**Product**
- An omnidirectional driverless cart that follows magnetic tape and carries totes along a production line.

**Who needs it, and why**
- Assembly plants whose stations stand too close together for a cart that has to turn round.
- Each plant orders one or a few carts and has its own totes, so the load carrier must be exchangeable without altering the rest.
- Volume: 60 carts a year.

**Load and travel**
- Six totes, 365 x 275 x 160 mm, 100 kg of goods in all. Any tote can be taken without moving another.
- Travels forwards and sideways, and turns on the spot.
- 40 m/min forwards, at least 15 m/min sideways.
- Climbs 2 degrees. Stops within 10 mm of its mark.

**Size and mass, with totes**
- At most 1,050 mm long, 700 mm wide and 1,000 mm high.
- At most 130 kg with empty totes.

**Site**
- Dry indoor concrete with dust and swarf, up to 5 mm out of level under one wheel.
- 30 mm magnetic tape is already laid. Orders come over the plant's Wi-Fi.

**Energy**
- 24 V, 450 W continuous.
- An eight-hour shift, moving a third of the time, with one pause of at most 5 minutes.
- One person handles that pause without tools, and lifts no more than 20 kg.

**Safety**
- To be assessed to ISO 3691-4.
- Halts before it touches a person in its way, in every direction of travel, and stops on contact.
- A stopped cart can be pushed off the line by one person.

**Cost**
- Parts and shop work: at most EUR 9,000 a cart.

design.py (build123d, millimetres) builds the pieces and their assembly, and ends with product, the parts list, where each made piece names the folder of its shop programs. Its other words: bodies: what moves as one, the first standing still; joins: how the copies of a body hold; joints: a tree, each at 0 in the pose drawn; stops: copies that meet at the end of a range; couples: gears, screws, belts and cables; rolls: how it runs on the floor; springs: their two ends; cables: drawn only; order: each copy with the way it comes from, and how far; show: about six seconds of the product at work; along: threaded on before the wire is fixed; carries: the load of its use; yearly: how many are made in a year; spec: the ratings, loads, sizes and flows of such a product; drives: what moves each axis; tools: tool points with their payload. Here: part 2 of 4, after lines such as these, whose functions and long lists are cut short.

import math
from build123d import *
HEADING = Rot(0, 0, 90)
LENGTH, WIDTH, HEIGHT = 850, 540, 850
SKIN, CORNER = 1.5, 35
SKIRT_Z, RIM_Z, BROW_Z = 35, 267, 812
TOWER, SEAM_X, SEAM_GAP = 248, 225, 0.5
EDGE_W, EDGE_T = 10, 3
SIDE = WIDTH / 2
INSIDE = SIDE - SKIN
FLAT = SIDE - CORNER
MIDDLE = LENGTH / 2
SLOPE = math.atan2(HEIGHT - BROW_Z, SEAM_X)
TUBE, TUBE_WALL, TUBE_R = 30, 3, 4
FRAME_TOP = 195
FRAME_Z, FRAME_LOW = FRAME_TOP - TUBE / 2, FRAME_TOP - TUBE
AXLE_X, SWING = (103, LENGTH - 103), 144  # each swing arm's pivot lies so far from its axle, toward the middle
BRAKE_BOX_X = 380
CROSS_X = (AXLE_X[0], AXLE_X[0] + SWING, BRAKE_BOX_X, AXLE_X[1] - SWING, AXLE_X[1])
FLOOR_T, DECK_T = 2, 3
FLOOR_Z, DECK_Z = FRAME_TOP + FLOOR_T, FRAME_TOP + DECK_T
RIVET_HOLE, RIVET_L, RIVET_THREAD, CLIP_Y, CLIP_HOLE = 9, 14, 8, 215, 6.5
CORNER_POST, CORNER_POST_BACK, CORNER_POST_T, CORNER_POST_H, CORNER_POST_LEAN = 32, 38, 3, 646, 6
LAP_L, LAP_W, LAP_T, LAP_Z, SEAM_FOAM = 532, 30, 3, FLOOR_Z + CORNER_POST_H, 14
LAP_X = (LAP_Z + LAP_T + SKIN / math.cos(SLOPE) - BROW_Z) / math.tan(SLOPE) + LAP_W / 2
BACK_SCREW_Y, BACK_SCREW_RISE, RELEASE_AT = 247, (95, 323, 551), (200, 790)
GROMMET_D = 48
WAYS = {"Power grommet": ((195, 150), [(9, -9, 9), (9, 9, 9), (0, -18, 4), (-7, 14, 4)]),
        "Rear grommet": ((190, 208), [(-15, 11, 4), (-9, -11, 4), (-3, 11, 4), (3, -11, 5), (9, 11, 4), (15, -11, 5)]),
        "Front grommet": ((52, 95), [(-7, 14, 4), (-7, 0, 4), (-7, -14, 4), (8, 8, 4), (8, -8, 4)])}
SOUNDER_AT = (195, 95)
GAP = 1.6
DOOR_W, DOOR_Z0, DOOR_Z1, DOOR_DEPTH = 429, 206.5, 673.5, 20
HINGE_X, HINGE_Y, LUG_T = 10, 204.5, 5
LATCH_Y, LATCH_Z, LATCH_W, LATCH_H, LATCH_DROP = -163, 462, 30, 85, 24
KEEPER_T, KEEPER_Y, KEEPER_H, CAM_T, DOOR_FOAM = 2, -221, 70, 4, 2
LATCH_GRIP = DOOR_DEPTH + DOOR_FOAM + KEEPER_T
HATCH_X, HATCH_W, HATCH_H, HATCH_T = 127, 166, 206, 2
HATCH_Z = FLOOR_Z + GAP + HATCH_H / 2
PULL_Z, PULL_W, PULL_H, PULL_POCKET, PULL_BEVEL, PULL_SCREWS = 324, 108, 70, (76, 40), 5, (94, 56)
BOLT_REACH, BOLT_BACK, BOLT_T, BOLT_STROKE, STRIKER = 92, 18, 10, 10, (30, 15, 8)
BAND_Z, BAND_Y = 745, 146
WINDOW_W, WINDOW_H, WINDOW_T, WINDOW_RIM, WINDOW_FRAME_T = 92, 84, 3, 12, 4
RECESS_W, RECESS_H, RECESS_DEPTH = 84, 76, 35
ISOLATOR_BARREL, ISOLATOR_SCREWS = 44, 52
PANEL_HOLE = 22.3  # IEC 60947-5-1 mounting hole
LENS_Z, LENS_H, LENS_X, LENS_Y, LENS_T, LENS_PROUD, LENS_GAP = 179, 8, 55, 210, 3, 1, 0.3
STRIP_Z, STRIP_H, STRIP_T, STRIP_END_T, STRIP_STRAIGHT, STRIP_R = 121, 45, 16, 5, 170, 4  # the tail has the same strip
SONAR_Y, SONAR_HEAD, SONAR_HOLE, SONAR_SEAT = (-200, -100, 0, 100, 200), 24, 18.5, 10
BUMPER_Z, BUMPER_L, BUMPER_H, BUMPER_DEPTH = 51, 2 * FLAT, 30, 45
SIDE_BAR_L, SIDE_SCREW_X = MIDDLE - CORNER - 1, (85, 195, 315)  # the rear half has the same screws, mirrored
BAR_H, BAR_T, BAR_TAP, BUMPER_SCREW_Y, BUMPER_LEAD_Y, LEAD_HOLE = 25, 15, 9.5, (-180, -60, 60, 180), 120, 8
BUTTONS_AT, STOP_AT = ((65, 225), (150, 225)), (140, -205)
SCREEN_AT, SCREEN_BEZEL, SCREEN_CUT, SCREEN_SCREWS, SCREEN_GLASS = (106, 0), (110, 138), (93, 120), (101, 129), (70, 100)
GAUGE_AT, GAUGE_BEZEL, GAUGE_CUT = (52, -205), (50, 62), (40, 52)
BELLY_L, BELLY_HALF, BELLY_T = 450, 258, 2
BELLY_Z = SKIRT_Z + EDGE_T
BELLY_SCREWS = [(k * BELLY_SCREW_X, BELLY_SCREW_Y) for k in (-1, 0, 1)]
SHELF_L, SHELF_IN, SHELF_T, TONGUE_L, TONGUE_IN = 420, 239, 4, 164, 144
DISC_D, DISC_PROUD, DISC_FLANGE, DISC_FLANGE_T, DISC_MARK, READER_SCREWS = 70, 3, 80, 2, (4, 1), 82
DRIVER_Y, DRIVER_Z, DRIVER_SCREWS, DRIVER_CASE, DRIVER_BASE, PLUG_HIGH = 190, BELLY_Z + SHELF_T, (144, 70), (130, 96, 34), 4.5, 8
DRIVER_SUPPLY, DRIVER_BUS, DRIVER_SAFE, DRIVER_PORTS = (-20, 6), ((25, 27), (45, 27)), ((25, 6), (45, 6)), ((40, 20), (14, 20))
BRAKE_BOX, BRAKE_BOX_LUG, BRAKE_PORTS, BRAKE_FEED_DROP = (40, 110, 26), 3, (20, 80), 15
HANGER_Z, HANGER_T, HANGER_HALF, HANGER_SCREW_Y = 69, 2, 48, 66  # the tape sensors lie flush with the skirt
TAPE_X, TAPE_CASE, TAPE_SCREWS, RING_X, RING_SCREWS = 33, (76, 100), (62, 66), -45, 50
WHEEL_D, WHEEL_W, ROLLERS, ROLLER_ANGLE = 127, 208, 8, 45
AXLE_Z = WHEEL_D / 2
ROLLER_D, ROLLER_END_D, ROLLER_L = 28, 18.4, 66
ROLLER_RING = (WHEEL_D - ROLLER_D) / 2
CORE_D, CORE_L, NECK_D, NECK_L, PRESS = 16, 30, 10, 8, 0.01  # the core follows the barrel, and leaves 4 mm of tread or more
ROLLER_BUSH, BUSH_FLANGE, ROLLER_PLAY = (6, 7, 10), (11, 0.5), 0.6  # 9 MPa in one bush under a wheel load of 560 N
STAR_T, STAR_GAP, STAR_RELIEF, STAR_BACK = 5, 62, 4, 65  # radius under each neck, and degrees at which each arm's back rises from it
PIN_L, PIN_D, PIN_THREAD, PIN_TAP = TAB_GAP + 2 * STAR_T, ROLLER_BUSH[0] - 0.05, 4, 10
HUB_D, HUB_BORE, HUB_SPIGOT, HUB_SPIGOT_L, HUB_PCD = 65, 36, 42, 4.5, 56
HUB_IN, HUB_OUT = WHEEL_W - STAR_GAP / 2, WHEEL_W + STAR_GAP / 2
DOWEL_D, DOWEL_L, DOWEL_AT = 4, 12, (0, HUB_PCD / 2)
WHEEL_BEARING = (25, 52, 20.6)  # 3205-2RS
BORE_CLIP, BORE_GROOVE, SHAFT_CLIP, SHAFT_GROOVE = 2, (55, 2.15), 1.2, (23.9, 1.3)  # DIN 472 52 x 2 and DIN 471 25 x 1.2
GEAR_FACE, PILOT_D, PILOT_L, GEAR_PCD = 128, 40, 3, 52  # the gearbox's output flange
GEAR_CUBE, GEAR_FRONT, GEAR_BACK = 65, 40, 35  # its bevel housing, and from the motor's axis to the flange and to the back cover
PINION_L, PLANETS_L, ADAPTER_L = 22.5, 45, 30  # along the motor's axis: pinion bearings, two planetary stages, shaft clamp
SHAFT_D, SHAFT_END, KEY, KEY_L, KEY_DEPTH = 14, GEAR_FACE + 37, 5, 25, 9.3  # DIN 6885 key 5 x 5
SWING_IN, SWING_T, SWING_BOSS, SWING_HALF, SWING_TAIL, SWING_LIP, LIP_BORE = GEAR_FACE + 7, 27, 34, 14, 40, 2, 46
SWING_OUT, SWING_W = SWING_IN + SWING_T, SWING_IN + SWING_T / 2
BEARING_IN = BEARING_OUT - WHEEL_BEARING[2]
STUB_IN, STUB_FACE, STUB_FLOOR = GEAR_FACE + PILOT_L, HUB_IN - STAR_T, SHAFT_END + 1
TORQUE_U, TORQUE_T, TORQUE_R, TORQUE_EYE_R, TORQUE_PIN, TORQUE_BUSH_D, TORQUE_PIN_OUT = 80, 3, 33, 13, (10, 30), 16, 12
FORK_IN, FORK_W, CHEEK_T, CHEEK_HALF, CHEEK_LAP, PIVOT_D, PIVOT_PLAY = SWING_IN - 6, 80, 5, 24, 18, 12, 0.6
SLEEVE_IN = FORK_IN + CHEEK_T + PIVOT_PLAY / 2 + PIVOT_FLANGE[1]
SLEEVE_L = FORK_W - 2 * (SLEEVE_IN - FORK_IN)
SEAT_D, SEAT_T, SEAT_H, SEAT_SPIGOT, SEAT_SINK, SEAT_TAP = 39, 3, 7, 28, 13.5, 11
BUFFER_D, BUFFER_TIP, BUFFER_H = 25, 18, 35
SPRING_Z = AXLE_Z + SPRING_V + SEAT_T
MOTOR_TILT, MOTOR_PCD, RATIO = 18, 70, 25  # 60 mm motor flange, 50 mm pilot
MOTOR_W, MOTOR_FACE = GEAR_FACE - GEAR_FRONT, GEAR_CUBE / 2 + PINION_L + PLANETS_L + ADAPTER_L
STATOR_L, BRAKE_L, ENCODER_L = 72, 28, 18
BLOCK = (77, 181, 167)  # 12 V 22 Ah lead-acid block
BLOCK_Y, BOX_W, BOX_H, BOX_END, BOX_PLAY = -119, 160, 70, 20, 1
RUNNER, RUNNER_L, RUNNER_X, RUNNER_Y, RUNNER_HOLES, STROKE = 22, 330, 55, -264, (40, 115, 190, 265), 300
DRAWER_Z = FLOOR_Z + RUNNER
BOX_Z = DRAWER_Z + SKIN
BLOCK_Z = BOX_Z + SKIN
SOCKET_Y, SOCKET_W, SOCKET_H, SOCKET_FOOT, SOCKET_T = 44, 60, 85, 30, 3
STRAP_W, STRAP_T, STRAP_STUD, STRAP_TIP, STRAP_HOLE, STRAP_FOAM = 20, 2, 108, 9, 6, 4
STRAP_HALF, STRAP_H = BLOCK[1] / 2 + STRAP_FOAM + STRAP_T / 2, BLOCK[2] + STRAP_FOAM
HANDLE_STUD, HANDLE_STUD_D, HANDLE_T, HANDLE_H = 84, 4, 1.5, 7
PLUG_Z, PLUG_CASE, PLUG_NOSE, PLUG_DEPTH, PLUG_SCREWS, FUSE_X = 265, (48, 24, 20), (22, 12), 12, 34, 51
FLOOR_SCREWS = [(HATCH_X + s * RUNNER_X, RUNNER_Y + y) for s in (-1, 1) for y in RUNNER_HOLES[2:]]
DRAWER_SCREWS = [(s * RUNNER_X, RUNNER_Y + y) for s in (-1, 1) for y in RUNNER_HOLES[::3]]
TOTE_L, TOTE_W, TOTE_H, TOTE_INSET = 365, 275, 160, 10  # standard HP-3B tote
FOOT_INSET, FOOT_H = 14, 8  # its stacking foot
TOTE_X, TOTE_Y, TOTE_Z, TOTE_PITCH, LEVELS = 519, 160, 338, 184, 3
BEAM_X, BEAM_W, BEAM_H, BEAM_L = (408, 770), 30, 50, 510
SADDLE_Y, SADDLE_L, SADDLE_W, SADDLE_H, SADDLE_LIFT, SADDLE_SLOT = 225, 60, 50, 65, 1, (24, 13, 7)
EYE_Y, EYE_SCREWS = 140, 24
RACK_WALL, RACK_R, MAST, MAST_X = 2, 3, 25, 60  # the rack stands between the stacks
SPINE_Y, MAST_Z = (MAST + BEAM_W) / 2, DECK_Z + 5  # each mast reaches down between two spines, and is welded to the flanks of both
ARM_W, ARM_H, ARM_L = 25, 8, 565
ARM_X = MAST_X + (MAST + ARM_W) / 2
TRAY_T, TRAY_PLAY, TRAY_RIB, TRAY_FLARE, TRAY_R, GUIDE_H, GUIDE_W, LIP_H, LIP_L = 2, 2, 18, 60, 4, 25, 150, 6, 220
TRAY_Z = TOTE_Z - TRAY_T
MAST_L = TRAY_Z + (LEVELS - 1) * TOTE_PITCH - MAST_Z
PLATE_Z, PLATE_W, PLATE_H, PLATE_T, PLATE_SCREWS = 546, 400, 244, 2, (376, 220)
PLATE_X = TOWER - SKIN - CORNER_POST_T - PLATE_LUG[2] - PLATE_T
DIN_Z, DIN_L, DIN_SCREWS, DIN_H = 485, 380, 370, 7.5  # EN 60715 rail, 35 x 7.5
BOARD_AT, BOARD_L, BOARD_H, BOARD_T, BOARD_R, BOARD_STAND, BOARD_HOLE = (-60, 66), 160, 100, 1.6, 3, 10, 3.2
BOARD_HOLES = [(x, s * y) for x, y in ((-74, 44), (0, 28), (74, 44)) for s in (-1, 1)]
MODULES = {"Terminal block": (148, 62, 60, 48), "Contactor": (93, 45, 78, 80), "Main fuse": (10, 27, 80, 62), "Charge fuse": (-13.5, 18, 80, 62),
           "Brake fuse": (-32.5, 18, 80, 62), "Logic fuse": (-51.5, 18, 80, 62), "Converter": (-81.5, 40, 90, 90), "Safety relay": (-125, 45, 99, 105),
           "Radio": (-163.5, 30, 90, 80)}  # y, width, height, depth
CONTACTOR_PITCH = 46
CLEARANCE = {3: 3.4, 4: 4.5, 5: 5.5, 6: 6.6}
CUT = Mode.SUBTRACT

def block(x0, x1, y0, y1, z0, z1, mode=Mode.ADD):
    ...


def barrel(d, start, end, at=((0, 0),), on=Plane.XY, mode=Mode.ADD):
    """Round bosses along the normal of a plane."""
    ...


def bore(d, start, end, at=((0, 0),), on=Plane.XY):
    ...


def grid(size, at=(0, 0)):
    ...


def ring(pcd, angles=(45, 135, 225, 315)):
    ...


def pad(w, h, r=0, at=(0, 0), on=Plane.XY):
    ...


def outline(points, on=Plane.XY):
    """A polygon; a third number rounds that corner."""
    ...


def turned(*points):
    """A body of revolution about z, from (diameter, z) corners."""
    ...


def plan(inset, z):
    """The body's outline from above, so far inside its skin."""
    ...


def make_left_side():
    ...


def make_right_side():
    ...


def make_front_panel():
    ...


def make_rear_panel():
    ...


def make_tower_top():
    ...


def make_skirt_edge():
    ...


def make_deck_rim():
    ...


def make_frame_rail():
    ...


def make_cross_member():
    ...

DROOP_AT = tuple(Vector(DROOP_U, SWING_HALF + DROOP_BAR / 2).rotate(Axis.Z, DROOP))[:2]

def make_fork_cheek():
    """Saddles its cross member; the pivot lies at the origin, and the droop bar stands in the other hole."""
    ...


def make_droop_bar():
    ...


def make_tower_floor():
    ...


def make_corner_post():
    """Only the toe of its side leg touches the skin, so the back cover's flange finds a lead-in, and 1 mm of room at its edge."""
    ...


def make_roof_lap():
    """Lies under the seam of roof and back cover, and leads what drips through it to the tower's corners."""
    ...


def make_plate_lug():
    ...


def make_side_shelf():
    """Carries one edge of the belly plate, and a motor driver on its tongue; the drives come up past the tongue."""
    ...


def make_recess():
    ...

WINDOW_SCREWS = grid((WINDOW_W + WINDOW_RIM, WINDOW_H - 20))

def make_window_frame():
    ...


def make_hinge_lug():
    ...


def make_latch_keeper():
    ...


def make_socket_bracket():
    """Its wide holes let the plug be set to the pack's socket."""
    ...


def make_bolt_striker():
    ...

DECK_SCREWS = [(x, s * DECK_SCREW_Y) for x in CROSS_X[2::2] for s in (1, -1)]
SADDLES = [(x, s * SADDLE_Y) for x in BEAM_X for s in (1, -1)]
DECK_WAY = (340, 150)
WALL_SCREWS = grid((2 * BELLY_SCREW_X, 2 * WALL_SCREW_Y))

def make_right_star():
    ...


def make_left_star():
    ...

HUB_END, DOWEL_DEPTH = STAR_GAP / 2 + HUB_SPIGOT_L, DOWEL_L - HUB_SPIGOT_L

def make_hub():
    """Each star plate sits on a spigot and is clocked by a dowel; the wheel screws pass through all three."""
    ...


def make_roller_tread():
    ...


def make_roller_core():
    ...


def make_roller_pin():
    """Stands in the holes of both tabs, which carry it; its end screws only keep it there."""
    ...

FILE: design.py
# Standard parts

def sleeve(inside, outside, length):
    with BuildPart() as p:
        barrel(outside, 0, length)
        bore(inside, 0, length)
    return p.part


def bearing_rings(d, outside, width):
    race = d + 0.32 * (outside - d)
    return sleeve(d, race, width), sleeve(race + 0.5, outside, width)


def socket(across_flats, top, depth):
    with BuildSketch(Plane.XY.offset(top)) as s:
        RegularPolygon(across_flats / 2, 6, major_radius=False)
    return extrude(s.sketch, amount=-depth, mode=Mode.PRIVATE)


def screw(standard, d, length):
    head, high, key = {"ISO7380": {3: (5.7, 1.65, 2), 4: (7.6, 2.2, 2.5), 5: (9.5, 2.75, 3), 6: (10.5, 3.3, 4)},
                       "ISO4762": {3: (5.5, 3, 2.5), 4: (7, 4, 3), 5: (8.5, 5, 4), 6: (10, 6, 5)}}[standard][d]
    crown = [(head, 0.15 * high), (0.85 * head, 0.55 * high), (0.55 * head, high)] if standard == "ISO7380" else [(head, high)]
    recess = socket(key, high, 0.55 * high)
    with BuildPart() as p:
        turned((0, -length), (d, -length), (d, 0), (head, 0), *crown, (0, high))
        add(recess, mode=CUT)
    return p.part


def shoulder_screw(d, length, thread, thread_l, head, high, key):
    """The shoulder's end lies on z = 0 and the thread points down."""
    recess = socket(key, length + high, 0.55 * high)
    with BuildPart() as p:
        turned((0, -thread_l), (thread, -thread_l), (thread, 0), (d, 0), (d, length), (head, length), (head, length + high), (0, length + high))
        add(recess, mode=CUT)
    return p.part


def nut(d, across_flats, high):
    with BuildPart() as p:
        with BuildSketch():
            RegularPolygon(across_flats / 2, 6, major_radius=False)
            Circle(d / 2, mode=CUT)
        extrude(amount=high)
    return p.part


def stepped(*steps, hole=0):
    """Round steps along z: diameter, from, to."""
    with BuildPart() as p:
        for step in steps:
            barrel(*step)
        if hole:
            bore(hole, min(s[1] for s in steps), max(s[2] for s in steps))
    return p.part


def brick(w, h, depth):
    with BuildPart() as p:
        block(-w / 2, w / 2, -h / 2, h / 2, 0, depth)
    return p.part


def make_key():
    with BuildPart() as p:
        with BuildSketch(Plane.YZ.offset(SHAFT_D / 2 - 3)):
            with Locations((0, SHAFT_END - 3 - KEY_L / 2)):
                SlotOverall(KEY_L, KEY, rotation=90)
        extrude(amount=KEY)
    return p.part


def make_grommet(name):
    with BuildPart() as p:
        turned((0, -2), (GROMMET_D + 3, -2), (GROMMET_D + 3, 0), (GROMMET_D, 0), (GROMMET_D, FLOOR_T), (GROMMET_D + 5, FLOOR_T), (GROMMET_D + 5, FLOOR_T + 2), (0, FLOOR_T + 2))
        for x, y, d in WAYS[name][1]:
            bore(d, -2, FLOOR_T + 2, [(x, y)])
    return p.part


def dowel(d, length):
    with BuildPart() as p:
        turned((0, 0), (0.8 * d, 0), (d, 0.1 * d), (d, length - 0.1 * d), (0.8 * d, length), (0, length))
    return p.part


def flanged_bush(size, collar, play):
    """Its flange stands on z = 0."""
    (d, outside, length), (flange_d, t) = size, collar
    return stepped((outside + 4 * PRESS, t - length, 0), (flange_d, 0, t), hole=d + play)


def circlip(inside, outside, t):
    with BuildPart() as p:
        barrel(outside, 0, t)
        bore(inside, 0, t)
        block(-2, 2, 0, outside, 0, t, CUT)
    return p.part


def make_buffer():
    with BuildPart() as p:
        turned((0, -20), (6, -20), (6, 0), (BUFFER_D, 0), (BUFFER_D, 3), (BUFFER_TIP, BUFFER_H), (0, BUFFER_H))
    return p.part


def make_seat_screw():
    recess = socket(4, 0, 2.5)
    with BuildPart() as p:
        turned((0, -16), (6, -16), (6, -3.72), (13.44, 0), (0, 0))
        add(recess, mode=CUT)
    return p.part


# Bought units. The gearbox lies about z with its input along +x; the motor lies about z with its face on z = 0.

GEAR_INPUT = Plane.YZ.offset(MOTOR_FACE).shift_origin((MOTOR_FACE, 0, MOTOR_W))


def make_gearbox_case():
    """Only the bevel pair and the output bearings lie on the axle, in the cube; both planetary stages lie in the barrel between cube and motor."""
    back, planets = MOTOR_W - GEAR_BACK, -ADAPTER_L - PLANETS_L
    with BuildPart() as p:
        extrude(pad(GEAR_CUBE, GEAR_CUBE, 8, on=Plane.XY.offset(MOTOR_W)), amount=GEAR_CUBE / 2, both=True)
        turned((0, back), (52, back), (52, MOTOR_W), (62, MOTOR_W), (62, GEAR_FACE), (PILOT_D, GEAR_FACE), (PILOT_D, STUB_IN), (0, STUB_IN))
        barrel(63, -MOTOR_FACE, planets, on=GEAR_INPUT)
        barrel(60, planets, -ADAPTER_L, on=GEAR_INPUT)
        extrude(pad(60, 60, 5, on=GEAR_INPUT), amount=-ADAPTER_L)
        bore(3, MOTOR_W - 20, MOTOR_W + 20, ring(GEAR_CUBE, (90, -90)))
        bore(50, -4, 0, on=GEAR_INPUT)
        bore(20.1, 14.95 - MOTOR_FACE, -6.95, on=GEAR_INPUT)
        bore(12, -MOTOR_FACE, 0, on=GEAR_INPUT)
        bore(28.1, back + 3, STUB_IN)
        bore(33, GEAR_FACE + 1, STUB_IN)
        bore(5, GEAR_FACE - 8, GEAR_FACE, ring(GEAR_PCD))
        bore(4, -11, 0, ring(MOTOR_PCD), GEAR_INPUT)
    return p.part


def make_gearbox_output():
    key, start = make_key(), MOTOR_W - GEAR_BACK + 3.1
    with BuildPart() as p:
        turned((0, start), (28, start), (28, STUB_IN), (SHAFT_D, STUB_IN), (SHAFT_D, SHAFT_END - 0.5), (SHAFT_D - 1, SHAFT_END), (0, SHAFT_END))
        add(key, mode=CUT)
        bore(5, SHAFT_END - 15, SHAFT_END)
    return p.part


def make_gearbox_input():
    with BuildPart() as p:
        barrel(20, 15 - MOTOR_FACE, -7)
        bore(8, -26, -7)
        block(3, 5, -4, 4, -26, -7)
    return p.part


LEAD_RISE, LEAD_SPREAD = 37, 14


def make_motor_stator():
    with BuildPart() as p:
        extrude(outline([(s * a, k * b) for s, k in ((1, 1), (-1, 1), (-1, -1), (1, -1)) for a, b in ((30, 10), (10, 30))[::s * k]]), amount=STATOR_L)
        extrude(pad(60, 60, 5), amount=7)
        barrel(50, -3, 0)
        block(LEAD_SPREAD - 6, LEAD_SPREAD + 6, 20, LEAD_RISE + 6, 42, 64)
        bore(8.1, -3, STATOR_L)
        bore(30.6, 12, STATOR_L - 10)
        bore(CLEARANCE[4], 0, 7, ring(MOTOR_PCD))
    return p.part


def make_motor_rotor():
    """Shaft with a driving flat, magnet drum, brake disc and code disc."""
    with BuildPart() as p:
        barrel(8, -25, STATOR_L + BRAKE_L + ENCODER_L - 5)
        block(3, 5, -4, 4, -25, -4, CUT)
        barrel(30, 12.3, STATOR_L - 10.3)
        barrel(44, STATOR_L + 6, STATOR_L + 9)
        barrel(24, STATOR_L + BRAKE_L + 6, STATOR_L + BRAKE_L + 7)
    return p.part


def make_motor_brake():
    with BuildPart() as p:
        barrel(56, STATOR_L, STATOR_L + BRAKE_L)
        block(-LEAD_SPREAD - 6, -LEAD_SPREAD + 6, 15, LEAD_RISE + 4, STATOR_L + 12, STATOR_L + 24)
        bore(8.6, STATOR_L, STATOR_L + BRAKE_L)
        bore(45, STATOR_L + 5.7, STATOR_L + 9.3)
    return p.part


def make_motor_encoder():
    start = STATOR_L + BRAKE_L
    with BuildPart() as p:
        barrel(42, start, start + ENCODER_L)
        bore(8.6, start, start + ENCODER_L - 4)
        bore(26, start + 5, start + 8)
    return p.part


def make_driver():
    """Keyed plugs for supply, bus and safety link on top, and for each motor and its encoder on the inner side."""
    length, width, high = DRIVER_CASE
    with BuildPart() as p:
        extrude(pad(156, width, 4), amount=DRIVER_BASE)
        extrude(pad(length, width, 2), amount=high)
        for y in range(-40, -10, 8):
            block(-60, 60, y - 2, y + 2, high - 4, high, CUT)
        for at, w, h in ((DRIVER_SUPPLY, 22, 14), *[(at, 12, 10) for at in (*DRIVER_BUS, *DRIVER_SAFE)]):
            extrude(pad(w, h, 1, at), amount=high + PLUG_HIGH)
        for x, z in DRIVER_PORTS:
            for s in (1, -1):
                extrude(pad(12, 10, 1, (s * x, z), Plane.XZ), amount=width / 2 + PLUG_HIGH)
        bore(CLEARANCE[4], 0, DRIVER_BASE, grid(DRIVER_SCREWS))
    return p.part


def make_brake_box():
    """Hangs from z = 0, with a keyed plug for each brake underneath and one for its feed in front."""
    length, width, high = BRAKE_BOX
    with BuildPart() as p:
        extrude(pad(length, width, 4), amount=-high)
        extrude(pad(TUBE, 2 * HANGER_SCREW_Y + 20, 4), amount=-BRAKE_BOX_LUG)
        for at in grid(BRAKE_PORTS):
            extrude(pad(10, 12, 1, at), amount=-high - PLUG_HIGH)
        extrude(pad(12, 10, 1, (0, -BRAKE_FEED_DROP), Plane.YZ), amount=-length / 2 - PLUG_HIGH)
        bore(CLEARANCE[6], -BRAKE_BOX_LUG, 0, [(0, s * HANGER_SCREW_Y) for s in (1, -1)])
    return p.part


def make_tape_sensor():
    bosses = grid((TAPE_CASE[0] - 8, TAPE_CASE[1] - 14))
    with BuildPart() as p:
        extrude(pad(*TAPE_CASE, 18), amount=-34)
        barrel(14, -31, -8, bosses)
        barrel(6, -34, -31, bosses)
        bore(4, -8, 0, grid(TAPE_SCREWS))
    return p.part


def make_floor_camera():
    with BuildPart() as p:
        with BuildSketch():
            RegularPolygon(33, 12, major_radius=False, rotation=15)
        extrude(amount=-28)
        chamfer(p.edges().group_by(Axis.Z)[0], 2)
        extrude(pad(32, 32, 6, on=Plane.XY.offset(-28)), amount=14, mode=CUT)
        bore(4, -8, 0, [(0, s * RING_SCREWS / 2) for s in (1, -1)])
    return p.part


def make_tag_reader():
    with BuildPart() as p:
        extrude(pad(98, 98, 8), amount=26)
        bore(DISC_FLANGE + 1, 0, DISC_FLANGE_T)
        bore(4, 0, 8, grid(READER_SCREWS))
    return p.part


def make_sonar():
    with BuildPart() as p:
        turned((0, 4), (13, 4), (14, 2.5), (17, 2.5), (18, 4), (SONAR_HEAD - 1, 4), (SONAR_HEAD, 3.5), (SONAR_HEAD, 0), (18, 0), (18, -30), (0, -30))
    return p.part


def make_safety_edge():
    """Covers one end of the body, both corners there, and each side as far as its middle."""
    half, end = BUMPER_H / 2, CORNER + SIDE_BAR_L
    with BuildPart() as hollow:
        extrude(plan(-40, -7.5), amount=15)
        extrude(plan(-22, -7.5), amount=15, mode=CUT)
        block(-LENGTH, end - 6, -WIDTH, WIDTH, -BUMPER_H, BUMPER_H, Mode.INTERSECT)
    with BuildPart() as p:
        extrude(plan(-BUMPER_DEPTH, -half), amount=BUMPER_H)
        fillet([e for e in p.edges() if abs(e.center().Z) > half - 0.1], 6)
        extrude(plan(0, -half), amount=BUMPER_H, mode=CUT)
        block(end, 2 * LENGTH, -WIDTH, WIDTH, -BUMPER_H, BUMPER_H, CUT)
        add(hollow.part, mode=CUT)
        block(-BAR_T, 0, -BUMPER_L / 2, BUMPER_L / 2, -BAR_H / 2, BAR_H / 2, CUT)
        for s in (1, -1):
            block(CORNER, end, s * SIDE, s * (SIDE + BAR_T), -BAR_H / 2, BAR_H / 2, CUT)
    return p.part


def make_button():
    with BuildPart() as p:
        turned((0, -38), (20, -38), (20, -16), (22, -16), (22, 0), (38, 0), (38, 12), (36, 14), (31, 14), (30, 15), (0, 15.5))
    return p.part


def make_key_switch():
    with BuildPart() as p:
        turned((0, -38), (20, -38), (20, -16), (22, -16), (22, 0), (30, 0), (30, 5), (28, 7), (20, 7), (20, 4), (0, 4))
        block(-1, 1, -4, 4, -10, 4, CUT)
    return p.part


def make_stop_button():
    with BuildPart() as p:
        turned((0, -45), (20, -45), (20, -18), (22, -18), (22, 0), (33, 0), (35, 9), (42, 19), (43, 24), (38, 30), (24, 32), (0, 32))
    return p.part


def make_stop_plate():
    with BuildPart() as p:
        extrude(pad(50, 50, 8), amount=3)
        bore(PANEL_HOLE, 0, 3)
    return p.part


def make_screen():
    with BuildPart() as p:
        extrude(pad(*SCREEN_BEZEL, 3), amount=7)
        extrude(pad(SCREEN_CUT[0] - 1, SCREEN_CUT[1] - 1, 5), amount=-28)
        extrude(pad(SCREEN_BEZEL[0] - 2, SCREEN_BEZEL[1] - 2, 2, on=Plane.XY.offset(7)), amount=-1, mode=CUT)
        extrude(pad(*SCREEN_GLASS, on=Plane.XY.offset(7)), amount=-2, mode=CUT)
        bore(3, 0, 5, grid(SCREEN_SCREWS))
    return p.part


def make_screen_face():
    with BuildPart() as p:
        extrude(pad(SCREEN_BEZEL[0] - 2, SCREEN_BEZEL[1] - 2, 2, on=Plane.XY.offset(7)), amount=-1)
        extrude(pad(*SCREEN_GLASS, on=Plane.XY.offset(7)), amount=-1, mode=CUT)
    return p.part


def make_screen_glass():
    with BuildPart() as p:
        extrude(pad(*SCREEN_GLASS, on=Plane.XY.offset(5)), amount=1.8)
    return p.part


def make_gauge():
    w, h = GAUGE_CUT[0] - 0.4, GAUGE_CUT[1] - 0.4
    with BuildPart() as p:
        extrude(pad(*GAUGE_BEZEL, 3), amount=1.5)
        extrude(pad(20, 38, 1, (7, 0), Plane.XY.offset(1.5)), amount=-0.5, mode=CUT)
        barrel(7, 1.5, 2.2, [(-13, s * 11) for s in (1, -1)])
        extrude(pad(w, h), amount=-18)
        for s in (1, -1):
            extrude(outline([(s * h / 2, -SKIN), (s * (h / 2 + 0.7), -SKIN), (s * h / 2, -8)], Plane.YZ), amount=5, both=True)
            block(-8, 8, s * (h / 2 - 1.2), s * (h / 2 - 2.7), -18, 0, CUT)
    return p.part


def make_charge_socket():
    with BuildPart() as p:
        turned((0, -24), (16, -24), (16, 0), (21, 0), (21, 2), (19, 3), (12, 3), (12, -5), (0, -5))
    return p.part


def make_isolator():
    with BuildPart() as p:
        extrude(pad(66, 66, 4), amount=6)
        barrel(ISOLATOR_BARREL, -50, 0)
        bore(10.1, -20, 6)
        bore(16.1, -20, -14)
        bore(4, 0, 6, grid(ISOLATOR_SCREWS))
    return p.part


def make_isolator_handle():
    with BuildPart() as p:
        barrel(10, -19.9, 7)
        barrel(16, -19.9, -14.1)
        turned((0, 6.5), (64, 6.5), (62, 16), (0, 16))
        with BuildSketch(Plane.XY.offset(16)):
            SlotOverall(60, 16, rotation=90)
        extrude(amount=16)
    return p.part


def make_latch_body():
    with BuildPart() as p:
        extrude(pad(LATCH_W, LATCH_H, 11, (0, -LATCH_DROP)), amount=3)
        barrel(22, 1 - LATCH_GRIP, 0)
        barrel(6, -4, 0, [(0, -2 * LATCH_DROP)])
        bore(12.1, 1 - LATCH_GRIP, 3)
    return p.part


def make_latch_handle():
    back = -LATCH_GRIP
    with BuildPart() as p:
        extrude(pad(18, LATCH_H - 14, 7, (0, -LATCH_DROP), Plane.XY.offset(3.2)), amount=3)
        barrel(12, back, 4)
        barrel(16, back, back + 0.9)
        block(-4, 4, -4, 4, back - CAM_T, back)
        bore(4, back - CAM_T, back + 8)
    return p.part


def make_pull():
    """A paddle latch: squeezing its lip draws the bolt."""
    w, h = PULL_POCKET
    back = -BOLT_BACK - BOLT_T
    with BuildPart() as p:
        extrude(pad(PULL_W, PULL_H, 4), amount=2)
        extrude(pad(w + 3, h + 3, 4), amount=-15)
        extrude(pad(w, h, 3, on=Plane.XY.offset(2)), amount=-15.5, mode=CUT)
        loft([pad(w, h, 3), pad(w + 2 * PULL_BEVEL, h + 2 * PULL_BEVEL, 1, on=Plane.XY.offset(2))], mode=CUT)
        block(-w / 2, w / 2, h / 2 - 9, h / 2, -1.5, 0)
        block(-38, -14, -9, 9, back - 3, -15)
        block(-38, -14, -5.1, 5.1, back - 0.1, 0.1 - BOLT_BACK, CUT)
        block(-32, BOLT_STROKE - 28, -2.1, 2.1, back - 2.1, back, CUT)
        bore(CLEARANCE[3], 0, 2, grid(PULL_SCREWS))
    return p.part


def make_pull_bolt():
    """Lies 7 behind the striker and draws 3 clear; its ramp lets the drawer slam shut."""
    back = -BOLT_BACK - BOLT_T
    with BuildPart() as p:
        extrude(outline([(-BOLT_REACH, -BOLT_BACK), (-24, -BOLT_BACK), (-24, back), (8 - BOLT_REACH, back), (-BOLT_REACH, -BOLT_BACK - 1)], Plane.XZ), amount=5, both=True)
        block(-32, -28, -2, 2, back - 2, back)
    return p.part


def make_battery():
    w, length, h = BLOCK
    with BuildPart() as p:
        extrude(pad(w, length, 4), amount=h)
        barrel(11, h, h + 8, [(s * 19, length / 2 - 25) for s in (1, -1)])
    return p.part


def make_battery_plug():
    """Stands on the cart; its nose reaches through the box's wall into the socket."""
    w, h, length = PLUG_CASE
    with BuildPart() as p:
        extrude(pad(w, h, 2), amount=length)
        extrude(pad(*PLUG_NOSE, 2), amount=SOCKET_Y - BOX_END + SKIN + PLUG_DEPTH)
        chamfer(p.edges().group_by(Axis.Z)[-1], 1.5)
        bore(4, 0, 9, [(s * PLUG_SCREWS / 2, 0) for s in (1, -1)])
    return p.part


def make_battery_socket():
    """The live half: it lies inside the pack's wall, with its contacts sunk out of a finger's reach."""
    w, h, length = PLUG_CASE
    with BuildPart() as p:
        extrude(pad(w, h, 2), amount=length)
        extrude(pad(PLUG_NOSE[0] + 1, PLUG_NOSE[1] + 1, 2), amount=PLUG_DEPTH + 2, mode=CUT)
        bore(4, 0, 9, [(s * PLUG_SCREWS / 2, 0) for s in (1, -1)])
    return p.part


def make_pack_handle():
    """Lies flat, to pass under the hatch's lintel; its grip pulls up for the fingers."""
    end, grip = HANDLE_STUD + 8, HANDLE_STUD - 12
    with BuildPart() as p:
        extrude(pad(STRAP_W, 2 * end, 4), amount=HANDLE_T)
        extrude(outline([(-grip, 0), (grip, 0), (grip - 10, HANDLE_H, 10), (10 - grip, HANDLE_H, 10)], Plane.YZ), amount=STRAP_W / 2, both=True)
        block(-STRAP_W, STRAP_W, 20 - grip, grip - 20, 0, 3, CUT)
        bore(CLEARANCE[4], 0, HANDLE_T, [(0, s * HANDLE_STUD) for s in (1, -1)])
    return p.part


def make_strap_foam():
    """Lines the strap over the top and down both ends of the batteries."""
    half, t, low = BLOCK[1] / 2, STRAP_FOAM, 15 - BLOCK[2]
    side = [(half, 0), (half, low), (half + t, low), (half + t, t, STRAP_T)]
    with BuildPart() as p:
        extrude(outline([*side, *[(-y, *rest) for y, *rest in side[::-1]]], Plane.YZ), amount=STRAP_W / 2, both=True)
    return p.part


def make_battery_fuse():
    with BuildPart() as p:
        extrude(pad(50, 24, 3), amount=18)
        bore(4, 0, 9, [(s * PLUG_SCREWS / 2, 0) for s in (1, -1)])
    return p.part



def make_runner_base():
    with BuildPart() as p:
        block(-RUNNER / 2, RUNNER / 2, 0, RUNNER_L, 0, 15)
        block(-8, 8, 5, RUNNER_L - 5, 7, 12, CUT)
        block(-5, 5, 5, RUNNER_L - 5, 7, 15, CUT)
        bore(4, 0, 7, [(0, y) for y in RUNNER_HOLES])
    return p.part


def make_runner_top():
    with BuildPart() as p:
        block(-RUNNER / 2, RUNNER / 2, 0, RUNNER_L, 15.05, RUNNER)
        block(-7.95, 7.95, STROKE + 5, RUNNER_L - 5, 7.05, 11.95)
        block(-4.9, 4.9, STROKE + 5, RUNNER_L - 5, 7.05, RUNNER)
        bore(4, RUNNER - 6, RUNNER, [(0, y) for y in RUNNER_HOLES])
    return p.part


def make_cable_clip():
    """Holds three leads up, clear of the wheel; its split arrowhead snaps behind the tube's wall."""
    stem, barb, behind = CLIP_HOLE - 0.2, CLIP_HOLE + 1, TUBE_WALL + 0.2
    with BuildPart() as p:
        turned((0, 0), (stem, 0), (stem, behind), (barb, behind), (stem - 1.5, behind + 5), (0, behind + 5))
        block(-barb, barb, -1.2, 1.2, 0, behind + 5, CUT)
        block(-6, 6, -18, 18, -10, 0)
        bore(4.5, -6, 6, [(k * 12, -5) for k in (1, 0, -1)], Plane.YZ)
    return p.part


def make_tote_sensor():
    with BuildPart() as p:
        extrude(pad(34, 44, 4, (0, 8)), amount=14)
        block(-9, 9, 29, 33, 2, 12)
        bore(CLEARANCE[3], 0, 14, [(s * EYE_SCREWS / 2, 0) for s in (1, -1)])
    return p.part


def make_din_rail():
    half = [(17.5, DIN_H), (12.5, DIN_H), (12.5, 1)], [(13.5, 0), (13.5, DIN_H - 1), (17.5, DIN_H - 1)]
    with BuildPart() as p:
        section = [*half[0], *[(-y, z) for y, z in half[0][::-1]], *[(-y, z) for y, z in half[1][::-1]], *half[1]]
        extrude(outline(section, Plane.YZ), amount=DIN_L / 2 + 5, both=True)
        bore(CLEARANCE[4], 0, 1, [(s * DIN_SCREWS / 2, 0) for s in (1, -1)])
    return p.part


def din_module(name):
    _, w, h, depth = MODULES[name]
    with BuildPart() as p:
        block(-w / 2, w / 2, -h / 2, h / 2, DIN_H, DIN_H + 0.75 * depth)
        block(-w / 2, w / 2, -22, 22, DIN_H, DIN_H + depth)
        for s in (1, -1):
            hook = [(17.6, DIN_H), (17.6, DIN_H - 1), (17, DIN_H - 1), (18, 2), (19, 2), (19, DIN_H)]
            extrude(outline([(s * y, z) for y, z in hook], Plane.YZ), amount=w / 2 - 2, both=True)
    return p.part


def make_tote():
    length, width, h, rib = TOTE_L - 2 * TOTE_INSET, TOTE_W - 2 * TOTE_INSET, TOTE_H, 3
    collar, grip, foot = h - 24, h - 56, (TOTE_L - 2 * FOOT_INSET, TOTE_W - 2 * FOOT_INSET)
    waist = [(0, FOOT_H), (TOTE_L / 2, FOOT_H), (length / 2 + 3, FOOT_H + 22), (length / 2 + 3, collar - 20), (TOTE_L / 2, collar), (TOTE_L / 2, h), (0, h)]
    with BuildPart() as p:
        extrude(pad(*foot, 4), amount=FOOT_H)
        extrude(pad(length, width, 2, on=Plane.XY.offset(FOOT_H)), amount=h - FOOT_H)
        for z in (FOOT_H, collar, h - rib):
            extrude(pad(TOTE_L, TOTE_W, 5, on=Plane.XY.offset(z)), amount=rib)
        block(-56, 56, -TOTE_W / 2, TOTE_W / 2, grip, grip + rib)
        block(-TOTE_L / 2, TOTE_L / 2, -40, 40, grip, grip + rib)
        for s in (1, -1):
            for x, low in ((56, grip), (122, FOOT_H)):
                block(s * x, s * (x + rib), -TOTE_W / 2, TOTE_W / 2, low, h)
            block(-TOTE_L / 2, TOTE_L / 2, s * 40, s * (40 + rib), grip, h)
            for y in (82, width / 2 - rib / 2):
                for k in (1, -1):
                    extrude(outline([(k * x, z) for x, z in waist], Plane.XZ.offset(s * y)), amount=rib / 2, both=True)
        extrude(pad(length - 5, width - 5, 4, on=Plane.XY.offset(FOOT_H + rib)), amount=h, mode=CUT)
        extrude(pad(foot[0] - 5, foot[1] - 5, 2, on=Plane.XY.offset(rib)), amount=h, mode=CUT)
    return p.part


# Places

def facing(origin, z, x):
    return Plane(origin=origin, x_dir=x, z_dir=z).location


def front(x, y, z):
    """Looks forward; its own x runs to the viewer's right and its y up."""
    return facing((x, y, z), (-1, 0, 0), (0, -1, 0))


def aft(x, y, z):
    return facing((x, y, z), (1, 0, 0), (0, 1, 0))


def sideways(s, x, y, z):
    return facing((x, y, z), (0, s, 0), (-s, 0, 0))


def down(x, y, z):
    return Pos(x, y, z) * Rot(180, 0, 0)


def spots(base, points, z=0, flip=False):
    return [base * (down if flip else Pos)(u, v, z) for u, v in points]


def each(bases, *offsets):
    return [base * offset for base in bases for offset in offsets]


HALF_TURN = Pos(LENGTH, 0, 0) * Rot(0, 0, 180)
END_FOR_END = Pos(LENGTH, 0, 0) * Rot(0, 180, 0)

TOP = Pos(0, 0, BROW_Z) * Rot(0, -math.degrees(SLOPE), 0)
PLATE = front(PLATE_X, 0, PLATE_Z)
BOARD = PLATE * Pos(*BOARD_AT, BOARD_STAND - PLATE_T)
BELLY = Pos(MIDDLE, 0, BELLY_Z)
PULL = sideways(-1, HATCH_X, -SIDE, PULL_Z)
ISOLATOR = front(SKIN + RECESS_DEPTH, -BAND_Y, BAND_Z)
WINDOW = aft(SKIN + WINDOW_FRAME_T, BAND_Y, BAND_Z)
LATCH = front(0, LATCH_Y, LATCH_Z)
BUMPERS = [aft(0, 0, BUMPER_Z), facing((LENGTH, 0, BUMPER_Z), (-1, 0, 0), (0, 1, 0))]
HANGERS = [Pos(x, 0, HANGER_Z) for x in AXLE_X]
SHELVES = [BELLY, BELLY * Rot(0, 0, 180)]
CORNERS = [Pos(0, 0, LENS_Z), down(0, 0, LENS_Z + LENS_H), Pos(0, 0, LENS_Z + LENS_H) * END_FOR_END, Pos(0, 0, LENS_Z) * HALF_TURN]
ENDS = [Pos(), HALF_TURN]
SIDE_BARS = each(ENDS, *[facing((CORNER, s * SIDE, BUMPER_Z), (0, -s, 0), (1, 0, 0)) for s in (-1, 1)])
HINGES = [Pos(HINGE_X, HINGE_Y, DOOR_Z0 - GAP), down(HINGE_X, HINGE_Y, DOOR_Z1 + GAP)]
PLUG, SOCKET = sideways(-1, HATCH_X, SOCKET_Y, PLUG_Z), sideways(-1, HATCH_X, BOX_END - SKIN, PLUG_Z)
FUSE = SOCKET * Pos(FUSE_X, 0, 0)
HANDLE = Pos(HATCH_X, BLOCK_Y, BLOCK_Z + STRAP_H + STRAP_T)
RUNNERS = [Pos(HATCH_X + s * RUNNER_X, RUNNER_Y, FLOOR_Z) for s in (-1, 1)]
# The tote sensors look up: the front pair at the lowest totes, the rear pair for a tote that sticks out behind its stack.
EYES = [front(x - BEAM_W / 2, k * EYE_Y, DECK_Z + BEAM_H / 2) for x in BEAM_X for k in (-1, 1)]
TOTES = [Pos(TOTE_X, s * TOTE_Y, TOTE_Z + k * TOTE_PITCH) for k in range(LEVELS) for s in (-1, 1)]

# Wheel stations: name, x, side, and the way the motor points. The hands make an X from above.
STATIONS = [("front left", AXLE_X[0], -1, 1), ("front right", AXLE_X[0], 1, 1), ("rear left", AXLE_X[1], -1, -1), ("rear right", AXLE_X[1], 1, -1)]
AXLES = [sideways(s, x, 0, AXLE_Z) for _, x, s, _ in STATIONS]
HANDS = [s * way for _, _, s, way in STATIONS]
GEARBOXES = [axle * Rot(0, 0, 90 + hand * (90 - MOTOR_TILT)) for axle, hand in zip(AXLES, HANDS)]
MOTORS = [box * facing((MOTOR_FACE, 0, MOTOR_W), (1, 0, 0), (0, 0, -hand)) for box, hand in zip(GEARBOXES, HANDS)]
ROLLER_AXES = [axle * Rot(0, 0, 360 / ROLLERS * k) * Pos(0, ROLLER_RING, WHEEL_W) * Rot(0, hand * ROLLER_ANGLE, 0) for axle, hand in zip(AXLES, HANDS) for k in range(ROLLERS)]
STARS = Pos(0, 0, HUB_OUT), Pos(0, 0, HUB_IN) * Rot(0, 180, 0)
SPRINGS = [Pos(x, s * SWING_W, 0) for _, x, s, _ in STATIONS]
PIVOT_END = FORK_IN + FORK_W


def on_arms(u, *offsets):
    """On each swing arm, so far from the axle toward the pivot."""
    return [axle * Pos(-hand * u, 0, 0) * offset for axle, hand in zip(AXLES, HANDS) for offset in offsets]


def plates(u, t, *faces):
    """Likewise for plates whose own x points toward the pivot; those of the right hand are turned over."""
    return [axle * (Pos(u, 0, w) if hand < 0 else Pos(-u, 0, w + t) * Rot(0, 180, 0)) for axle, hand in zip(AXLES, HANDS) for w in faces]


CHEEKS = plates(SWING, CHEEK_T, FORK_IN, PIVOT_END - CHEEK_T)
RELEASE = aft(TOWER, *RELEASE_AT)
# The piece that each rivet nut is set in, and its place
RIVETS = [*[(f"Cross member-{CROSS_X.index(x) + 1}", down(x, y, FRAME_TOP)) for x, y in DECK_SCREWS],
          *[(f"Cross member-{CROSS_X.index(x) + 1}", Pos(x, s * y, FRAME_LOW))
            for x, y in (*[(x, y) for x in AXLE_X for y in (HANGER_SCREW_Y, SWING_W)], (BRAKE_BOX_X, HANGER_SCREW_Y)) for s in (-1, 1)],
          *[(f"Corner post-{k}", front(TOWER - SKIN, s * BACK_SCREW_Y, FLOOR_Z + z)) for k, s in ((1, -1), (2, 1)) for z in BACK_SCREW_RISE],
          *[("Deck-1", down(*at, DECK_Z)) for at in SADDLES]]

PLACES = {
    "Frame rail": [Pos(MIDDLE, s * (INSIDE - TUBE / 2), FRAME_Z) for s in (-1, 1)],
    "Cross member": [Pos(x, 0, FRAME_Z) * Rot(0, 0, 90) for x in CROSS_X],
    "Fork cheek": CHEEKS,
    "Droop bar": [axle * Pos(-hand * (SWING + DROOP_AT[0]), DROOP_AT[1], FORK_IN) for axle, hand in zip(AXLES, HANDS)],
    "Tower floor": [Pos(0, 0, FRAME_TOP)],
    "Socket bracket": [Pos(HATCH_X, 0, FLOOR_Z)],
    "Bolt striker": [Pos(HATCH_X - HATCH_W / 2 - 2 - STRIKER[2] / 2, STRIKER[1] / 2 - INSIDE, PULL_Z) * Rot(0, 90, 0)],
    "Corner post": [down(TOWER - SKIN, -INSIDE, FLOOR_Z + CORNER_POST_H), Pos(TOWER - SKIN, INSIDE, FLOOR_Z)],
    "Roof lap": [Pos(LAP_X, 0, LAP_Z + LAP_T / 2) * Rot(0, 0, 90)],
    "Plate lug": [aft(PLATE_X + PLATE_T, y, z) * Rot(0, 0, 0 if y > 0 else 180) for y, z in grid(PLATE_SCREWS, (0, PLATE_Z))],
    "Left side": [Pos()],
    "Right side": [Pos()],
    "Front panel": [Pos()],
    "Rear panel": [Pos(LENGTH - SKIN, 0, 0)],
    "Tower top": [TOP],
    "Skirt edge": [Pos(0, 0, SKIRT_Z), Pos(0, 0, SKIRT_Z) * HALF_TURN],
    "Side shelf": SHELVES,
    "Deck rim": [down(0, 0, RIM_Z), Pos(0, 0, RIM_Z - EDGE_T)],
    "Recess": [ISOLATOR * Pos(0, 0, -SKIN)],
    "Window frame": [WINDOW * Pos(0, 0, -WINDOW_FRAME_T)],
    "Hinge lug": each(HINGES, Pos(0, 0, -LUG_T)),
    "Latch keeper": [Pos(0, KEEPER_Y, LATCH_Z)],
    "Rivet nut": [at for _, at in RIVETS],
    "Cable clip": [Pos(AXLE_X[1], CLIP_Y, FRAME_LOW)],

    "Star right": each([a for a, h in zip(AXLES, HANDS) if h > 0], *STARS),
    "Star left": each([a for a, h in zip(AXLES, HANDS) if h < 0], *STARS),
    "Hub": each(AXLES, Pos(0, 0, WHEEL_W)),
    "Hub dowel": each(AXLES, *[star * Pos(*DOWEL_AT, -DOWEL_DEPTH) for star in STARS]),
    "Hub screw": [at for axle in AXLES for at in spots(axle, ring(HUB_PCD), HUB_OUT + STAR_T)],
    "Roller tread": ROLLER_AXES,
    "Roller core": ROLLER_AXES,
    "Roller pin": ROLLER_AXES,
    "Roller bush": each(ROLLER_AXES, down(0, 0, -ROLLER_L / 2), Pos(0, 0, ROLLER_L / 2)),
    "Roller screw": each(ROLLER_AXES, down(0, 0, -PIN_L / 2), Pos(0, 0, PIN_L / 2)),
    "Stub axle": AXLES,
    "Key": AXLES,
    "Hub washer": each(AXLES, Pos(0, 0, STUB_FLOOR)),
    "Axle screw": each(AXLES, Pos(0, 0, STUB_FLOOR + 3)),

    "Swing arm right": [a for a, h in zip(AXLES, HANDS) if h > 0],
    "Swing arm left": [a for a, h in zip(AXLES, HANDS) if h < 0],
    "Wheel bearing inner": each(AXLES, Pos(0, 0, BEARING_IN)),
    "Wheel bearing outer": each(AXLES, Pos(0, 0, BEARING_IN)),
    "Bore circlip": each(AXLES, Pos(0, 0, BEARING_IN - BORE_CLIP)),
    "Shaft circlip": each(AXLES, Pos(0, 0, BEARING_IN - SHAFT_CLIP)),
    "Torque arm": plates(0, TORQUE_T, GEAR_FACE),
    "Torque bush": on_arms(TORQUE_U, Pos(0, 0, GEAR_FACE + TORQUE_T)),
    "Torque pin": on_arms(TORQUE_U, Pos(0, 0, SWING_IN - TORQUE_PIN_OUT)),
    "Gearbox case": GEARBOXES,
    "Gearbox output": AXLES,
    "Gearbox input": MOTORS,
    "Gearbox screw": [at for box in GEARBOXES for at in spots(box, ring(GEAR_PCD), GEAR_FACE + TORQUE_T)],
    "Motor stator": MOTORS,
    "Motor rotor": MOTORS,
    "Motor brake": MOTORS,
    "Motor encoder": MOTORS,
    "Motor screw": [at for motor in MOTORS for at in spots(motor, ring(MOTOR_PCD), 7)],
    "Pivot sleeve": on_arms(SWING, Pos(0, 0, SLEEVE_IN)),
    "Pivot bush": on_arms(SWING, down(0, 0, SLEEVE_IN), Pos(0, 0, SLEEVE_IN + SLEEVE_L)),
    "Pivot pin": on_arms(SWING, down(0, 0, PIVOT_END)),
    "Pivot washer": on_arms(SWING, Pos(0, 0, PIVOT_END)),
    "Pivot nut": on_arms(SWING, Pos(0, 0, PIVOT_END + 2)),
    "Spring": each(SPRINGS, Pos(0, 0, SPRING_Z)),
    "Spring seat": each(SPRINGS, Pos(0, 0, SPRING_Z - SEAT_T), down(0, 0, FRAME_LOW)),
    "Seat screw": each(SPRINGS, Pos(0, 0, SPRING_Z - SEAT_T + SEAT_H)),
    "Buffer": each(SPRINGS, down(0, 0, FRAME_LOW - SEAT_H)),

    "Motor driver": each(SHELVES, Pos(0, DRIVER_Y, SHELF_T)),
    "Driver screw": [at for shelf in SHELVES for at in spots(shelf, grid(DRIVER_SCREWS, (0, DRIVER_Y)), SHELF_T + DRIVER_BASE)],
    "Brake box": [Pos(BRAKE_BOX_X, 0, FRAME_LOW)],
    "Brake box screw": [down(BRAKE_BOX_X, s * HANGER_SCREW_Y, FRAME_LOW - BRAKE_BOX_LUG) for s in (-1, 1)],
    "Sensor hanger": HANGERS,
    "Hanger screw": [down(x, s * HANGER_SCREW_Y, FRAME_LOW - HANGER_T) for x in AXLE_X for s in (-1, 1)],
    "Tape sensor": each(HANGERS, Pos(TAPE_X, 0, 0)),
    "Tape sensor screw": [at for hanger in HANGERS for at in spots(hanger, grid(TAPE_SCREWS, (TAPE_X, 0)), HANGER_T)],
    "Floor camera": [HANGERS[0] * Pos(RING_X, 0, 0)],
    "Camera screw": spots(HANGERS[0], [(RING_X, s * RING_SCREWS / 2) for s in (-1, 1)], HANGER_T),
    "Belly plate": [BELLY * Pos(0, 0, -BELLY_T)],
    "Belly screw": [at for shelf in SHELVES for at in spots(shelf, BELLY_SCREWS, -BELLY_T, True)],
    "Belly wall": SHELVES,
    "Wall screw": spots(BELLY, WALL_SCREWS, -BELLY_T, True),
    "Wall nut": spots(BELLY, WALL_SCREWS, BELLY_T),
    "Reader disc": [BELLY],
    "Tag reader": [BELLY],
    "Reader screw": spots(BELLY, grid(READER_SCREWS), -BELLY_T, True),

    "Bumper bar": BUMPERS,
    "Side bar": SIDE_BARS,
    "Safety edge": each(ENDS, Pos(0, 0, BUMPER_Z)),
    "Bumper screw": [at for bar in BUMPERS for at in spots(bar, [(y, 0) for y in BUMPER_SCREW_Y], SKIN)],
    "Side bar screw": [at for bar in SIDE_BARS for at in spots(bar, [(x - CORNER, 0) for x in SIDE_SCREW_X], SKIN)],
    "Lead grommet": [bar * Pos(BUMPER_LEAD_Y, 0, SKIN) for bar in BUMPERS],
    "Sensor strip": each(ENDS, front(0, 0, STRIP_Z)),
    "Sonar": each(ENDS, *[front(-SONAR_SEAT, y, STRIP_Z) for y in SONAR_Y]),
    "Sonar nut": each(ENDS, *[aft(SKIN, y, STRIP_Z) for y in SONAR_Y]),
    "Lens": CORNERS,
    "Lamp": each(CORNERS, aft(LENS_T - LENS_PROUD, (LENS_Y + FLAT) / 2, LENS_H / 2)),

    "Button": spots(TOP, BUTTONS_AT),
    "Stop plate": spots(TOP, [STOP_AT]),
    "Stop button": spots(TOP, [STOP_AT], 3),
    "Ring nut": [*spots(TOP, [*BUTTONS_AT, STOP_AT], -SKIN, True), down(*SOUNDER_AT, FRAME_TOP), aft(SKIN, LATCH_Y, LATCH_Z),
                 RELEASE * down(0, 0, -SKIN)],
    "Screen": spots(TOP, [SCREEN_AT]),
    "Screen face": spots(TOP, [SCREEN_AT]),
    "Screen glass": spots(TOP, [SCREEN_AT]),
    "Screen screw": spots(TOP, grid(SCREEN_SCREWS, SCREEN_AT), -SKIN, True),
    "Battery gauge": spots(TOP, [GAUGE_AT]),
    "Isolator": [ISOLATOR],
    "Isolator handle": [ISOLATOR],
    "Isolator screw": spots(ISOLATOR, grid(ISOLATOR_SCREWS), -SKIN, True),
    "Charge socket": [front(0, 0, BAND_Z)],
    "Socket nut": [aft(SKIN, 0, BAND_Z)],
    "Window": [WINDOW],
    "Window screw": spots(WINDOW, WINDOW_SCREWS, WINDOW_T),
    "Antenna": [WINDOW * Pos(0, 0, WINDOW_T)],
    "Sounder": [Pos(*SOUNDER_AT, FLOOR_Z)],
    **{name: [Pos(*at, FRAME_TOP)] for name, (at, _) in WAYS.items()},

    "Door": [aft(0, 0, (DOOR_Z0 + DOOR_Z1) / 2)],
    "Hinge pin": HINGES,
    "Hinge washer": HINGES[:1],
    "Door foam": [aft(DOOR_DEPTH, KEEPER_Y + 11, LATCH_Z)],
    "Latch body": [LATCH],
    "Latch handle": [LATCH],
    "Latch cam": [aft(LATCH_GRIP, LATCH_Y, LATCH_Z)],
    "Cam screw": [aft(LATCH_GRIP + CAM_T + 1, LATCH_Y, LATCH_Z)],
    "Cam washer": [aft(LATCH_GRIP + CAM_T, LATCH_Y, LATCH_Z)],

    "Runner base": RUNNERS,
    "Runner top": RUNNERS,
    "Runner screw": [*[down(*at, FRAME_TOP) for at in FLOOR_SCREWS], *spots(Pos(HATCH_X, 0, 0), DRAWER_SCREWS, BOX_Z)],
    "Battery socket": [SOCKET],
    "Battery plug": [PLUG],
    "Battery fuse": [FUSE],
    "Plug screw": [at for unit, t in ((PLUG, SOCKET_T), (SOCKET, SKIN), (FUSE, SKIN)) for at in spots(unit, [(s * PLUG_SCREWS / 2, 0) for s in (-1, 1)], -t, True)],
    "Drawer": [Pos(HATCH_X, 0, DRAWER_Z)],
    "Hatch": [sideways(-1, HATCH_X, -SIDE + HATCH_T, HATCH_Z)],
    "Pull": [PULL],
    "Pull bolt": [PULL],
    "Pull screw": spots(PULL, grid(PULL_SCREWS), 2),
    "Pull nut": spots(PULL, grid(PULL_SCREWS), -HATCH_T, True),
    "Battery box": [Pos(HATCH_X, 0, BOX_Z)],
    "Battery": [Pos(HATCH_X + s * BLOCK[0] / 2, BLOCK_Y, BLOCK_Z) for s in (-1, 1)],
    "Battery strap": [Pos(HATCH_X, BLOCK_Y, BLOCK_Z)],
    "Strap foam": [Pos(HATCH_X, BLOCK_Y, BLOCK_Z + BLOCK[2])],
    "Side foam": [face(HATCH_X + s * BLOCK[0], BLOCK_Y, BLOCK_Z + BOX_H / 2) for face, s in ((front, -1), (aft, 1))],
    "Strap stud": [Pos(HATCH_X, BLOCK_Y + s * STRAP_STUD, BOX_Z) for s in (-1, 1)],
    "Strap nut": [Pos(HATCH_X, BLOCK_Y + s * STRAP_STUD, BLOCK_Z + STRAP_T) for s in (-1, 1)],
    "Pack handle": [HANDLE],
    "Handle stud": [HANDLE * Pos(0, s * HANDLE_STUD, -STRAP_T) for s in (-1, 1)],
    "Handle nut": [HANDLE * Pos(0, s * HANDLE_STUD, HANDLE_T) for s in (-1, 1)],

    "Tower back": [front(TOWER, 0, 0)],
    "Back screw": [aft(TOWER, s * BACK_SCREW_Y, FLOOR_Z + z) for s in (-1, 1) for z in BACK_SCREW_RISE],
    "Seam foam": [Pos(SEAM_X + SEAM_GAP + SEAM_FOAM / 2, 0, LAP_Z + LAP_T)],
    "Brake release": [RELEASE],
    "Electrical plate": [PLATE],
    "Plate screw": spots(PLATE, grid(PLATE_SCREWS)),
    "Board standoff": spots(BOARD, BOARD_HOLES, -BOARD_STAND),
    "Controller board": [BOARD],
    "Board screw": spots(BOARD, BOARD_HOLES, BOARD_T),
    "DIN rail": [front(PLATE_X, 0, DIN_Z)],
    "Rail screw": [front(PLATE_X - 1, s * DIN_SCREWS / 2, DIN_Z) for s in (-1, 1)],
    "Rail nut": [aft(PLATE_X + PLATE_T, s * DIN_SCREWS / 2, DIN_Z) for s in (-1, 1)],
    **{name: [front(PLATE_X, size[0], DIN_Z)] for name, size in MODULES.items()},
    "Contactor": [front(PLATE_X, MODULES["Contactor"][0] - k * CONTACTOR_PITCH, DIN_Z) for k in (1, 0)],

    "Deck": [Pos(0, 0, FRAME_TOP)],
    "Deck grommet": [Pos(*DECK_WAY, FRAME_TOP)],
    "Deck screw": [Pos(*at, DECK_Z) for at in DECK_SCREWS],
    "Rack beam": [Pos(x, 0, DECK_Z + BEAM_H / 2) * Rot(0, 0, -90) for x in BEAM_X],
    "Rack spine": [Pos(sum(BEAM_X) / 2, s * SPINE_Y, DECK_Z + BEAM_H / 2) for s in (-1, 1)],
    "Rack mast": [Pos(TOTE_X + s * MAST_X, 0, MAST_Z + MAST_L / 2) * Rot(0, 90, 0) for s in (-1, 1)],
    "Rack arm": [Pos(TOTE_X + s * ARM_X, 0, TRAY_Z + k * TOTE_PITCH - ARM_H / 2) * Rot(0, 0, 90) for k in range(LEVELS) for s in (-1, 1)],
    "Tote tray": [at * Pos(0, 0, -TRAY_T) * Rot(0, 0, 0 if k % 2 else 180) for k, at in enumerate(TOTES)],
    "Saddle": [Pos(*at, DECK_Z) for at in SADDLES],
    "Saddle screw": [Pos(*at, DECK_Z + SADDLE_H - SADDLE_SLOT[2]) for at in SADDLES],
    "Tote sensor": EYES,
    "Tote sensor screw": [at for eye in EYES for at in spots(eye, [(s * EYE_SCREWS / 2, 0) for s in (-1, 1)], 14)],
    "Grey tote": [TOTES[0], TOTES[5]],
    "Orange tote": [TOTES[2], TOTES[3]],
    "Yellow tote": [TOTES[4], TOTES[1]],
}

# These clamp less than a diameter of metal, and are bought with a locking coat on the thread; new ones go in after a repair
COATED_SCREWS = ("Gearbox screw", "Belly screw", "Bumper screw", "Side bar screw", "Runner screw", "Plate screw", "Tape sensor screw", "Cam screw")
# The other screws in metal without a lock nut, the buffers and the hinge pins are set with medium threadlocker
SCREWS = {"Hub screw": ("ISO4762", 5, 80), "Roller screw": ("ISO7380", 4, 8), "Axle screw": ("ISO4762", 5, 16), "Gearbox screw": ("ISO7380", 5, 10),
          "Driver screw": ("ISO7380", 4, 8), "Brake box screw": ("ISO4762", 6, 16), "Wall screw": ("ISO7380", 4, 12),
          "Motor screw": ("ISO4762", 4, 16), "Hanger screw": ("ISO4762", 6, 16), "Tape sensor screw": ("ISO7380", 4, 8),
          "Camera screw": ("ISO7380", 4, 8), "Belly screw": ("ISO7380", 4, 8), "Reader screw": ("ISO7380", 4, 8), "Bumper screw": ("ISO7380", 5, 10),
          "Side bar screw": ("ISO7380", 5, 10),
          "Screen screw": ("ISO4762", 3, 6), "Isolator screw": ("ISO7380", 4, 6), "Window screw": ("ISO7380", 3, 6), "Cam screw": ("ISO7380", 4, 8),
          "Runner screw": ("ISO7380", 4, 6), "Plug screw": ("ISO7380", 4, 8), "Pull screw": ("ISO7380", 3, 10), "Back screw": ("ISO7380", 6, 16),
          "Plate screw": ("ISO7380", 5, 8), "Board screw": ("ISO7380", 3, 6), "Rail screw": ("ISO7380", 4, 10), "Deck screw": ("ISO7380", 6, 16),
          "Saddle screw": ("ISO4762", 6, 70), "Tote sensor screw": ("ISO4762", 3, 20)}


def placed(name, shape=None):
    shape = shape or screw(*SCREWS[name])
    return [HEADING * at * shape for at in PLACES[name]]


if __name__ == "__main__":
    wheel_rings, tote = bearing_rings(*WHEEL_BEARING), make_tote()
    assembly = Compound(children=[
        *placed("Frame rail", make_frame_rail()),  # Frame rail
        *placed("Cross member", make_cross_member()),  # Cross member
        *placed("Fork cheek", make_fork_cheek()),  # Fork cheek
        *placed("Droop bar", make_droop_bar()),  # Droop bar
        *placed("Tower floor", make_tower_floor()),  # Tower floor
        *placed("Socket bracket", make_socket_bracket()),  # Socket bracket
        *placed("Bolt striker", make_bolt_striker()),  # Bolt striker
        *placed("Corner post", make_corner_post()),  # Corner post
        *placed("Roof lap", make_roof_lap()),  # Roof lap
        *placed("Plate lug", make_plate_lug()),  # Plate lug
        *placed("Left side", make_left_side()),  # Left side
        *placed("Right side", make_right_side()),  # Right side
        *placed("Front panel", make_front_panel()),  # Front panel
        *placed("Rear panel", make_rear_panel()),  # Rear panel
        *placed("Tower top", make_tower_top()),  # Tower top
        *placed("Skirt edge", make_skirt_edge()),  # Skirt edge
        *placed("Side shelf", make_side_shelf()),  # Side shelf
        *placed("Deck rim", make_deck_rim()),  # Deck rim
        *placed("Recess", make_recess()),  # Recess
        *placed("Window frame", make_window_frame()),  # Window frame
        *placed("Hinge lug", make_hinge_lug()),  # Hinge lug
        *placed("Latch keeper", make_latch_keeper()),  # Latch keeper
        *placed("Rivet nut", sleeve(6, RIVET_HOLE + 4 * PRESS, RIVET_L)),  # Rivet nut
        *placed("Cable clip", make_cable_clip()),  # Cable clip
        *placed("Star right", make_right_star()),  # Star right
        *placed("Star left", make_left_star()),  # Star left
        *placed("Hub", make_hub()),  # Hub
        *placed("Hub dowel", dowel(DOWEL_D, DOWEL_L)),  # Hub dowel
        *placed("Hub screw"),  # Hub screw
        *placed("Roller tread", make_roller_tread()),  # Roller tread
        *placed("Roller core", make_roller_core()),  # Roller core
        *placed("Roller pin", make_roller_pin()),  # Roller pin
        *placed("Roller bush", flanged_bush(ROLLER_BUSH, BUSH_FLANGE, 0)),  # Roller bush
